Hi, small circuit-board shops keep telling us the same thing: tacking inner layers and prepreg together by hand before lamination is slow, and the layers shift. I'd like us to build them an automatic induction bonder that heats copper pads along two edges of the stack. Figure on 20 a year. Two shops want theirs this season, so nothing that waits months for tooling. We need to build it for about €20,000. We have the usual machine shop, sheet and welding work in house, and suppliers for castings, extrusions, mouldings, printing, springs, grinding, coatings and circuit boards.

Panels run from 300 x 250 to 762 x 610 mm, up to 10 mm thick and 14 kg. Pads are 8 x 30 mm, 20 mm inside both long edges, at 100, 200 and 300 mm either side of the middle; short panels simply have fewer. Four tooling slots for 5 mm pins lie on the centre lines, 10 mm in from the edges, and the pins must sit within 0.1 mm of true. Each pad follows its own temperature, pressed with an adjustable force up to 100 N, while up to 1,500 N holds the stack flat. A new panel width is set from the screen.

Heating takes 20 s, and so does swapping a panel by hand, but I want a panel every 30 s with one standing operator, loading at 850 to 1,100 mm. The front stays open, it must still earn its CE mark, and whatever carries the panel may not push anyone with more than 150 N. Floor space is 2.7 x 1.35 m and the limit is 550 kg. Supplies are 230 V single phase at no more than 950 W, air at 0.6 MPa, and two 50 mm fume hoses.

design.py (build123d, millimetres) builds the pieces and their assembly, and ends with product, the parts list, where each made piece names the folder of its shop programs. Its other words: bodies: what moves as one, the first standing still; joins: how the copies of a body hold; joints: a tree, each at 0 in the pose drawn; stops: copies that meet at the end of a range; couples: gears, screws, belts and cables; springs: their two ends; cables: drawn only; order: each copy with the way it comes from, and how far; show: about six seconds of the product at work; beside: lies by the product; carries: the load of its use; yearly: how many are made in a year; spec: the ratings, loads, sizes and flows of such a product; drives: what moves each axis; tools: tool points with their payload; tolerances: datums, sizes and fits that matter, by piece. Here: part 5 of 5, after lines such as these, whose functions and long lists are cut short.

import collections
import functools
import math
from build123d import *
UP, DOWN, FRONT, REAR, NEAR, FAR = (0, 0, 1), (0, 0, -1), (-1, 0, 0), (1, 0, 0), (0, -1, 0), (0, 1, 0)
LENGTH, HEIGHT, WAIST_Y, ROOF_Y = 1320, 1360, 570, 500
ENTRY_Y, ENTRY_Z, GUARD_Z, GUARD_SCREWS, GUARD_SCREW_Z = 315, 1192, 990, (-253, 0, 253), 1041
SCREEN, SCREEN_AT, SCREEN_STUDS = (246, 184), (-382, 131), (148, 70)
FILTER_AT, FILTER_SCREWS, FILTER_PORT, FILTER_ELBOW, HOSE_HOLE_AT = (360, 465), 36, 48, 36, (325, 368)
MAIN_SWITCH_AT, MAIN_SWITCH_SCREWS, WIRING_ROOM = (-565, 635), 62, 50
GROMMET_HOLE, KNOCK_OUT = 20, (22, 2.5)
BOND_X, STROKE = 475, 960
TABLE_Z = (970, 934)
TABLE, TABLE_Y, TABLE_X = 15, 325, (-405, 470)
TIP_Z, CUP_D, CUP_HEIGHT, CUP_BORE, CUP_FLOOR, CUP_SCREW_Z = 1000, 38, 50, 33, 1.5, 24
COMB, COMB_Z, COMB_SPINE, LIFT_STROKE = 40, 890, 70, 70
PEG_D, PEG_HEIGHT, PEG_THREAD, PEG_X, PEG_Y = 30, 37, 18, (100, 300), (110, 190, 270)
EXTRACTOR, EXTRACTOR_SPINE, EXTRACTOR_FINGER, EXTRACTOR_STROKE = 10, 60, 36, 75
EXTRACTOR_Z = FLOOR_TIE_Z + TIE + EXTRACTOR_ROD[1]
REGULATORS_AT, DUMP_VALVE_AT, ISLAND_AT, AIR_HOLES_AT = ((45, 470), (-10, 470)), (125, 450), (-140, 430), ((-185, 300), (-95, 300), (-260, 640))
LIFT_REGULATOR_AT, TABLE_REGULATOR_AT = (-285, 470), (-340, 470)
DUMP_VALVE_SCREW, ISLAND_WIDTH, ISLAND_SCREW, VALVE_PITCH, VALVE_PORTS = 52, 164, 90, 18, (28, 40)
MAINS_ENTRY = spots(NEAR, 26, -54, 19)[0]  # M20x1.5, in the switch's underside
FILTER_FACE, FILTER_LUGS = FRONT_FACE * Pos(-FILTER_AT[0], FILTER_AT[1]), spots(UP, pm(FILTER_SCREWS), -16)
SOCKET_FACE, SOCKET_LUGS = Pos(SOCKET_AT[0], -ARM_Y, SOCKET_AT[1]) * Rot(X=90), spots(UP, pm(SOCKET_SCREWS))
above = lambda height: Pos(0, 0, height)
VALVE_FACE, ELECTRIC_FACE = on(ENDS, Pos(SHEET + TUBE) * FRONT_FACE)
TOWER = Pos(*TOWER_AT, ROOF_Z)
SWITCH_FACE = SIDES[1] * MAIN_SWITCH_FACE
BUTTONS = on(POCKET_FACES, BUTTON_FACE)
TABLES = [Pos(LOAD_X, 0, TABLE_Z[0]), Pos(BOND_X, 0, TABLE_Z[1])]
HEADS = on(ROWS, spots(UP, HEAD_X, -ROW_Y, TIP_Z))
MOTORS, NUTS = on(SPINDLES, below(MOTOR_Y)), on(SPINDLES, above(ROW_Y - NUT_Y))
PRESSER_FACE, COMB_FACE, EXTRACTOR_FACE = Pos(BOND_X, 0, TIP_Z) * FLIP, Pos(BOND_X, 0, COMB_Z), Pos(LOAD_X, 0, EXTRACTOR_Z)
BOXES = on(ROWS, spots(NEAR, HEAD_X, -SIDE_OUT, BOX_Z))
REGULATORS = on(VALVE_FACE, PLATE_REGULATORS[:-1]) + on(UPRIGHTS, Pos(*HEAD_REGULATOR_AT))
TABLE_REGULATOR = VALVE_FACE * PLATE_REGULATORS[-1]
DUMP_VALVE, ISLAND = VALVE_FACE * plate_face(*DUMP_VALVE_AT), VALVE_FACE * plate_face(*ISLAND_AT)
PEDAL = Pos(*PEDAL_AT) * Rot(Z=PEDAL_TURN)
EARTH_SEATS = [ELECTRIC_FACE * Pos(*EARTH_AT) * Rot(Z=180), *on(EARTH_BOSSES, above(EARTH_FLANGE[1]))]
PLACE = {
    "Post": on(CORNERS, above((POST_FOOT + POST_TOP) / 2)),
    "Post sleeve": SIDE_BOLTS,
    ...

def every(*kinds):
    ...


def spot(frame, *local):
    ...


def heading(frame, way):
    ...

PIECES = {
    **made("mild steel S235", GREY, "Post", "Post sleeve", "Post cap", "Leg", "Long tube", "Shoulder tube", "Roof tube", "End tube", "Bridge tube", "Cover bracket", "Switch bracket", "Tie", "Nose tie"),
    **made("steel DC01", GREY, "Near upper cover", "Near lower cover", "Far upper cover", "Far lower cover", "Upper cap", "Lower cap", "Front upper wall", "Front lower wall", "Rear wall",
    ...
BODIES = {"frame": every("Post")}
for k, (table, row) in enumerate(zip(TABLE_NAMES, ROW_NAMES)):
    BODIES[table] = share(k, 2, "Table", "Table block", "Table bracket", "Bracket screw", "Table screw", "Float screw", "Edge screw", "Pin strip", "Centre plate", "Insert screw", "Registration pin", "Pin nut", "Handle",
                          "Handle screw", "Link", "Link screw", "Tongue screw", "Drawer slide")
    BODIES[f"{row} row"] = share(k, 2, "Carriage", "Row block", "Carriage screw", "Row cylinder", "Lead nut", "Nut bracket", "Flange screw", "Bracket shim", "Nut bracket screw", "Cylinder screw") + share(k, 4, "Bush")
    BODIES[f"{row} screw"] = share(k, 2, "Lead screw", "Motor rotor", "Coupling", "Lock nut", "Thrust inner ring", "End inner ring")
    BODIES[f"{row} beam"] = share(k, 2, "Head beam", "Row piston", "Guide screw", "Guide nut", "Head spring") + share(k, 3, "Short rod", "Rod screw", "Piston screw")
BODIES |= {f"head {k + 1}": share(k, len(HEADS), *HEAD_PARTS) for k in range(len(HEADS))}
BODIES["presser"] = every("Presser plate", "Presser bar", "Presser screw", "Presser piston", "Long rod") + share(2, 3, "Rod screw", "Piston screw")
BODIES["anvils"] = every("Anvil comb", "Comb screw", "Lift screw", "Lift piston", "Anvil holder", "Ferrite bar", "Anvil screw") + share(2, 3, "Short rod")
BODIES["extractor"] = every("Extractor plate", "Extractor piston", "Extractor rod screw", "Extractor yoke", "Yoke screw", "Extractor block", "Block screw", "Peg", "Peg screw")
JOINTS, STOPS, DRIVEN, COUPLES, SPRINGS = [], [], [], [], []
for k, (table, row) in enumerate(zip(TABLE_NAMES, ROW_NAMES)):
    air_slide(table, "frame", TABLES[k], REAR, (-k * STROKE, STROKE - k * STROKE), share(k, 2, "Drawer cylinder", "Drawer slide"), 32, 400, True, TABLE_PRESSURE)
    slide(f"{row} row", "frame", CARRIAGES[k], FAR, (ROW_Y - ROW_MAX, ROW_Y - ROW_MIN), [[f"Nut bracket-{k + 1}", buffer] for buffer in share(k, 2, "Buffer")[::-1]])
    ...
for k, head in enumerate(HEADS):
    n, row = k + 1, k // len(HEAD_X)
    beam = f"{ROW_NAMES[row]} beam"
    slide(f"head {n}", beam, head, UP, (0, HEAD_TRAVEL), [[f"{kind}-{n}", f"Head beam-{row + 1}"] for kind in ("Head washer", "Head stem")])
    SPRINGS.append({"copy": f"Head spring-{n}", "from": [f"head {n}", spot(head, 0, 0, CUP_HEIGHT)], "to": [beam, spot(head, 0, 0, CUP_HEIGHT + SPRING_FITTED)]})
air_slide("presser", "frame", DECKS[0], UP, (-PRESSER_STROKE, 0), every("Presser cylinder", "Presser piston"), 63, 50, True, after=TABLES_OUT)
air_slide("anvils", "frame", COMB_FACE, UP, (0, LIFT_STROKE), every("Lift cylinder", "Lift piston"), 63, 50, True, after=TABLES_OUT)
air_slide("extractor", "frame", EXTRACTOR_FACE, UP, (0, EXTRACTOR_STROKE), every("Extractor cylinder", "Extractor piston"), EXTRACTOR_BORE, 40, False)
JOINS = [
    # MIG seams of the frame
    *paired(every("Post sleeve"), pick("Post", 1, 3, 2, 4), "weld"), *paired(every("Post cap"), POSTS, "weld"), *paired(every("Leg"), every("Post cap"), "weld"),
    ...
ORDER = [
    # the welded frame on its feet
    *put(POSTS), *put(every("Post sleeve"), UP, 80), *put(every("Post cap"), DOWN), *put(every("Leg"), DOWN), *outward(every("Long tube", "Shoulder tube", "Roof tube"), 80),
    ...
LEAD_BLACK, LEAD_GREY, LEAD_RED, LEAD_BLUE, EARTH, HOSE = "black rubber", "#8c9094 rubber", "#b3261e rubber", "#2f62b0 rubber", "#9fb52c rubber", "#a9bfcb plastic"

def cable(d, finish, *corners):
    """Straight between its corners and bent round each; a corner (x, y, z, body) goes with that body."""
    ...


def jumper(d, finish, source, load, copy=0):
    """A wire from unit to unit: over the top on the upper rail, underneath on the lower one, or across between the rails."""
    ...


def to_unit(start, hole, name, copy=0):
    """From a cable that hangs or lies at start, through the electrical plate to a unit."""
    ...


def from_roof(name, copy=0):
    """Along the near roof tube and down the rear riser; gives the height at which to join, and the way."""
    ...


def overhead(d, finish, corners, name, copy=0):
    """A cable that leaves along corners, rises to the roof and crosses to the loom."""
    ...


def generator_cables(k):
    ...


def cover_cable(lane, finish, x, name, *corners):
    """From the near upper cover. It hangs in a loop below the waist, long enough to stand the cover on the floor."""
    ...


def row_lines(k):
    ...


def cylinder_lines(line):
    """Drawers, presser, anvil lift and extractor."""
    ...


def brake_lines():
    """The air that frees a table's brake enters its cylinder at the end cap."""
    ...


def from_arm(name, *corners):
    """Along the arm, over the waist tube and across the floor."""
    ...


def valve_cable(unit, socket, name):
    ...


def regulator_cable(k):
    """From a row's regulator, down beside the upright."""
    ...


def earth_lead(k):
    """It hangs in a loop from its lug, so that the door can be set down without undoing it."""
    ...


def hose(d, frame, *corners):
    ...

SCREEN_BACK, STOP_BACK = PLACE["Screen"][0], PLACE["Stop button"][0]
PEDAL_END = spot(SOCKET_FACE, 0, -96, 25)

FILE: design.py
# Supply rails
#   230 V 3.9 A: inlet plug, main switch, breaker 10 A, mains filter; from there to the 24 V supply, and through the contactor to the 48 V supply
#   Earth:       from the inlet past the switch to the terminal row; from there to the filter, and to a stud each on the electrical plate, frame, rear wall and door
#   48 V 20 A:   2 x 2.5 mm2 to the terminal row; fused terminals to twelve generators (1.25 A peak each, 480 W in all over a cycle) and two stepper drivers (2.8 A a phase)
#   24 V 5 A:    fused terminals to PLC, both safety relays, network switch and screen; PLC outputs to valves, regulators, tower and light
#   12 V 0.5 A and 3.3 V 0.5 A: made on each generator board, for its gate driver and fan, and for its controller
#   Air 0.6 MPa: lockable shut-off, filter regulator, dump valve, valve island; a regulator each for presser, extractor, anvil lift and the two rows, set from the screen; a sealed one for both tables
# Drivers and inputs
#   row motors: a stepper driver each, pulsed by the PLC, 4 x 0.5 mm2 along the roof tube; home switches: PLC inputs, the same way
#   coils and tip sensors: the half bridge and ADC of their generator, each by a two-core black loop; fans: the generator's 12 V plug
#     40 turns give 86 uH open and about 67 uH on a stack, so that the bridge always runs above the 940 nF tank's resonance; it comes down from 40 kHz
#     until the spot follows its ramp or draws 1.25 A (60 W, 4.5 A in the coil, near 25 kHz); a comparator stops it at 9 A peak
#   generators and screen: a port each of the network switch, as has the PLC
#   cylinders: a 5/3 valve and two hoses each; table brakes and rod clamp: a 3/2 valve and a hose each; reed switches: the island's inputs; the island: a bus cable to the PLC
#     tables: both sides are filled in the middle position, so that each start has air to throttle; the brake is free only while a table is driven, and locks it on its end stop
#     presser and beams: vented in the middle, so that a stop takes the force off; the check valve on the lifting port keeps them up, and its button bleeds it
#     extractor: the PLC sets its regulator by the weight entered for the panel, 0.5 MPa at 14 kg and never higher
#     anvils: they rise at 0.2 MPa until they lie against the table; the lift then goes to 0.6 MPa, which takes up the give of deck and frame, and only then is clamped.
#     It stays at that pressure until presser and beams are up again, so that the clamp opens without load
#   stop button: both channels of the safety relay, which drops the contactor (48 V), the dump valve (air) and with it the brakes
#   start buttons: the two-hand relay; tables, presser, beams and anvils close, and the extractor moves, only while both are held; pedal: a PLC input; all along the arm and the floor
CABLES = [
    cable(8, LEAD_BLACK, spot(SWITCH_FACE * MAINS_ENTRY, 0, 0, -9), spot(SWITCH_FACE * MAINS_ENTRY, 0, 0, -WIRING_ROOM)),
    *[earth_lead(k) for k in range(len(EARTH_SEATS))],
    *[cable(d, finish, spot(SWITCH_FACE, x, 0, KNOCK_OUT[1]), spot(SWITCH_FACE, x, 0, -60), *to_unit(spot(SWITCH_FACE, x + 100, 0, ENTRY_Y - WAIST_Y), 3, name))
      for d, finish, x, name in ((8, LEAD_BLACK, -2, "Breaker"), (4, EARTH, 4.2, "Terminal row"))],
    *[jumper(5, LEAD_BLACK, *pair) for pair in (("Breaker", "Mains filter"), ("Mains filter", "Contactor"), ("Contactor", "Power supply 48 V"), ("Mains filter", "Power supply 24 V"))],
    jumper(4, EARTH, "Mains filter", "Terminal row"),
    *[jumper(d, LEAD_BLUE, source, "Terminal row") for d, source in ((8, "Power supply 48 V"), (5, "Power supply 24 V"))],
    *[jumper(3, LEAD_BLUE, *pair) for pair in (("Terminal row", "Safety relay"), ("Safety relay", "Contactor"), ("Safety relay", "PLC"), ("Terminal row", "Two-hand relay"), ("Two-hand relay", "PLC"),
                                               ("Terminal row", "PLC"), ("Terminal row", "Network switch"))],
    jumper(4, LEAD_GREY, "PLC", "Network switch"),
    *[jumper(4, finish, source, "Stepper driver", k) for k in (0, 1) for finish, source in ((LEAD_BLUE, "Terminal row"), (LEAD_GREY, "PLC"))],

    *[one for k in range(len(BOXES)) for one in generator_cables(k)],
    cable(4, LEAD_GREY, spot(TOWER, 0, 0, 60), *from_roof("PLC")[1][1:]),
    *[overhead(5, LEAD_BLACK, [spot(motor, 0, -10, -56), spot(motor, 0, -10, -80), spot(motor, -70, -10, -80)], "Stepper driver", k) for k, motor in enumerate(MOTORS)],
    *[overhead(4, LEAD_GREY, [spot(switch, 0, -32, 5), spot(switch, 0, -48, 5), spot(switch, 45, -48, 5), spot(switch, 45, 20, 5)], "PLC") for switch in PLACE["Home switch"]],
    *[cover_cable(lane, LEAD_BLACK, x, name, spot(SCREEN_BACK, along, -SCREEN[1] / 2 - 15, -30), spot(SCREEN_BACK, along, -SCREEN[1] / 2 - 45, -30))
      for lane, along, x, name in ((2, 125, 450, "Terminal row"), (1, 105, 425, "Network switch"))],
    cover_cable(0, LEAD_GREY, 330, "Safety relay", spot(STOP_BACK, 0, 0, -40), spot(STOP_BACK, 0, 0, -56), spot(STOP_BACK, 35, -160, -56), spot(STOP_BACK, 250, -175, -56)),
    overhead(4, LEAD_GREY, [spot(PLACE["Chamber light"][0], 8, -ENTRY_Y + 10, -4), spot(PLACE["Chamber light"][0], 60, -ENTRY_Y + 10, -4)], "PLC"),
    *[from_arm("Two-hand relay", spot(button, 0, 0, -40), spot(button, 0, 0, -55)) for button in BUTTONS], from_arm("PLC", spot(SOCKET_FACE, 0, 0, KNOCK_OUT[1]), spot(SOCKET_FACE, 0, 0, -40)),
    valve_cable(ISLAND, (12, 55, 12), "PLC"), valve_cable(ISLAND, (22, 55, 12), "Two-hand relay"), valve_cable(DUMP_VALVE, (12, 42, 25), "Safety relay"),
    *[valve_cable(unit, (16.5, 22, 30), "PLC") for unit in REGULATORS[:3]], regulator_cable(0), regulator_cable(1),
    {"d": 7, "finish": LEAD_GREY, "through": [["frame", PEDAL_END, list(DOWN)], ["frame", [PEDAL_END[0], PEDAL_END[1], 510], list(DOWN)], ["frame", [-32, -446, 200], list(DOWN)],
                                              ["frame", [-80, -455, 85], [-0.7, 0, -0.7]], ["frame", spot(PEDAL, 228, 0, 35), heading(PEDAL, FRONT)]]},
    cable(8, HOSE, spot(FILTER_FACE, FILTER_PORT, -FILTER_ELBOW, 44), spot(FILTER_FACE, FILTER_PORT, -FILTER_ELBOW - 14, 44), (-40, *HOSE_HOLE_AT), (35, *HOSE_HOLE_AT), (35, DUMP_VALVE_AT[0], HOSE_HOLE_AT[1]), (35, DUMP_VALVE_AT[0], DUMP_VALVE_AT[1] - 42)),
    hose(8, VALVE_FACE, (-DUMP_VALVE_AT[0] - 10, DUMP_VALVE_AT[1] + 42, 15), (-DUMP_VALVE_AT[0] - 10, 560, 15), (-ISLAND_AT[0] - 30, 560, 12), (-ISLAND_AT[0] - 30, ISLAND_AT[1] + 55, 12)),
    hose(6, REGULATORS[0], (REGULATORS_AT[0][0] - DUMP_VALVE_AT[0] + 25, 0, 18), (-20, 0, 18)), hose(6, REGULATORS[1], (REGULATORS_AT[1][0] - REGULATORS_AT[0][0] + 20, 0, 18), (-20, 0, 18)),
    *[hose(6, frame, (0, -22, 14), (0, -80 + 22 * k, 14), (y - ISLAND_AT[0] - ISLAND_WIDTH / 2, -80 + 22 * k, 14)) for k, (frame, (y, z)) in enumerate(zip(REGULATORS, REGULATORS_AT))],
    hose(6, REGULATORS[2], (LIFT_REGULATOR_AT[0] - ISLAND_AT[0] + ISLAND_WIDTH / 2, 0, 12), (-20, 0, 12)), hose(6, TABLE_REGULATOR, (TABLE_REGULATOR_AT[0] - LIFT_REGULATOR_AT[0] + 20, 0, 18), (-20, 0, 18)),
    *[hose(6, frame, (0, -22, 14), (0, -62 - 22 * k, 14), (y - ISLAND_AT[0] + ISLAND_WIDTH / 2, -62 - 22 * k, 14)) for k, (frame, (y, z)) in enumerate(((REGULATORS[2], LIFT_REGULATOR_AT), (TABLE_REGULATOR, TABLE_REGULATOR_AT)))],
    *row_lines(0), *row_lines(1), *brake_lines(), *[one for line in range(3) for one in cylinder_lines(line)],
]

TOUCH, SQUEEZE, PAYLOAD = TABLE_Z[0] - TIP_Z, 5, 14
ANVIL_RISE, LOW_PUSH = TABLE_Z[0] - TABLE - COMB_Z, TABLE_Z[1] - TABLE - EXTRACTOR_Z - EXTRACTOR  # each ends on a table's underside
HEAD_NAMES = [f"head {k + 1}" for k in range(len(HEADS))]

product = {
    "name": "Induction bonder for multilayer circuit boards",
    "yearly": 20,
    "pieces": PIECES, "bodies": BODIES, "joins": JOINS, "joints": JOINTS, "stops": STOPS, "couples": COUPLES, "springs": SPRINGS, "drives": DRIVEN, "cables": CABLES, "order": ORDER,
    "tolerances": {"together": [["Drive base", "Bearing block"]]},
    "tools": [{"on": copy, "at": spot(frame), "payload_kg": PAYLOAD} for copy, frame in zip(every("Extractor plate", "Table"), [EXTRACTOR_FACE * above(EXTRACTOR + PEG_HEIGHT), *TABLES])],
    "carries": [{"on": ["Table-1"], "newtons": 10 * PAYLOAD}],
    "beside": every("Pedal base", "Pedal hood"),
    "show": [
        {"move": {"upper table": STROKE, "lower table": -STROKE, "near row": 90, "far row": 90}, "seconds": 2.4},
        {"move": {"anvils": ANVIL_RISE, "presser": TOUCH + 1}, "seconds": 0.8},
        {"move": {"near beam": TOUCH, "far beam": TOUCH, "extractor": LOW_PUSH}, "seconds": 0.6},
        {"move": {"near beam": TOUCH - SQUEEZE, "far beam": TOUCH - SQUEEZE, **dict.fromkeys(HEAD_NAMES, SQUEEZE)}, "seconds": 0.3},
        {"light": True, "seconds": 0.6},
        {"move": dict.fromkeys(["near beam", "far beam", "presser", "anvils", "extractor", *HEAD_NAMES], 0), "seconds": 0.8},
        {"move": {"upper table": 0, "lower table": 0, "near row": 0, "far row": 0}, "seconds": 2.4},
        {"move": {"extractor": EXTRACTOR_STROKE}, "seconds": 0.8},
        {"move": {"extractor": 0}, "seconds": 0.6},
    ],
    "spec": {"size": [2400, 1200, 1690], "grams": 493000, "volts": 230, "watts": 950},
}
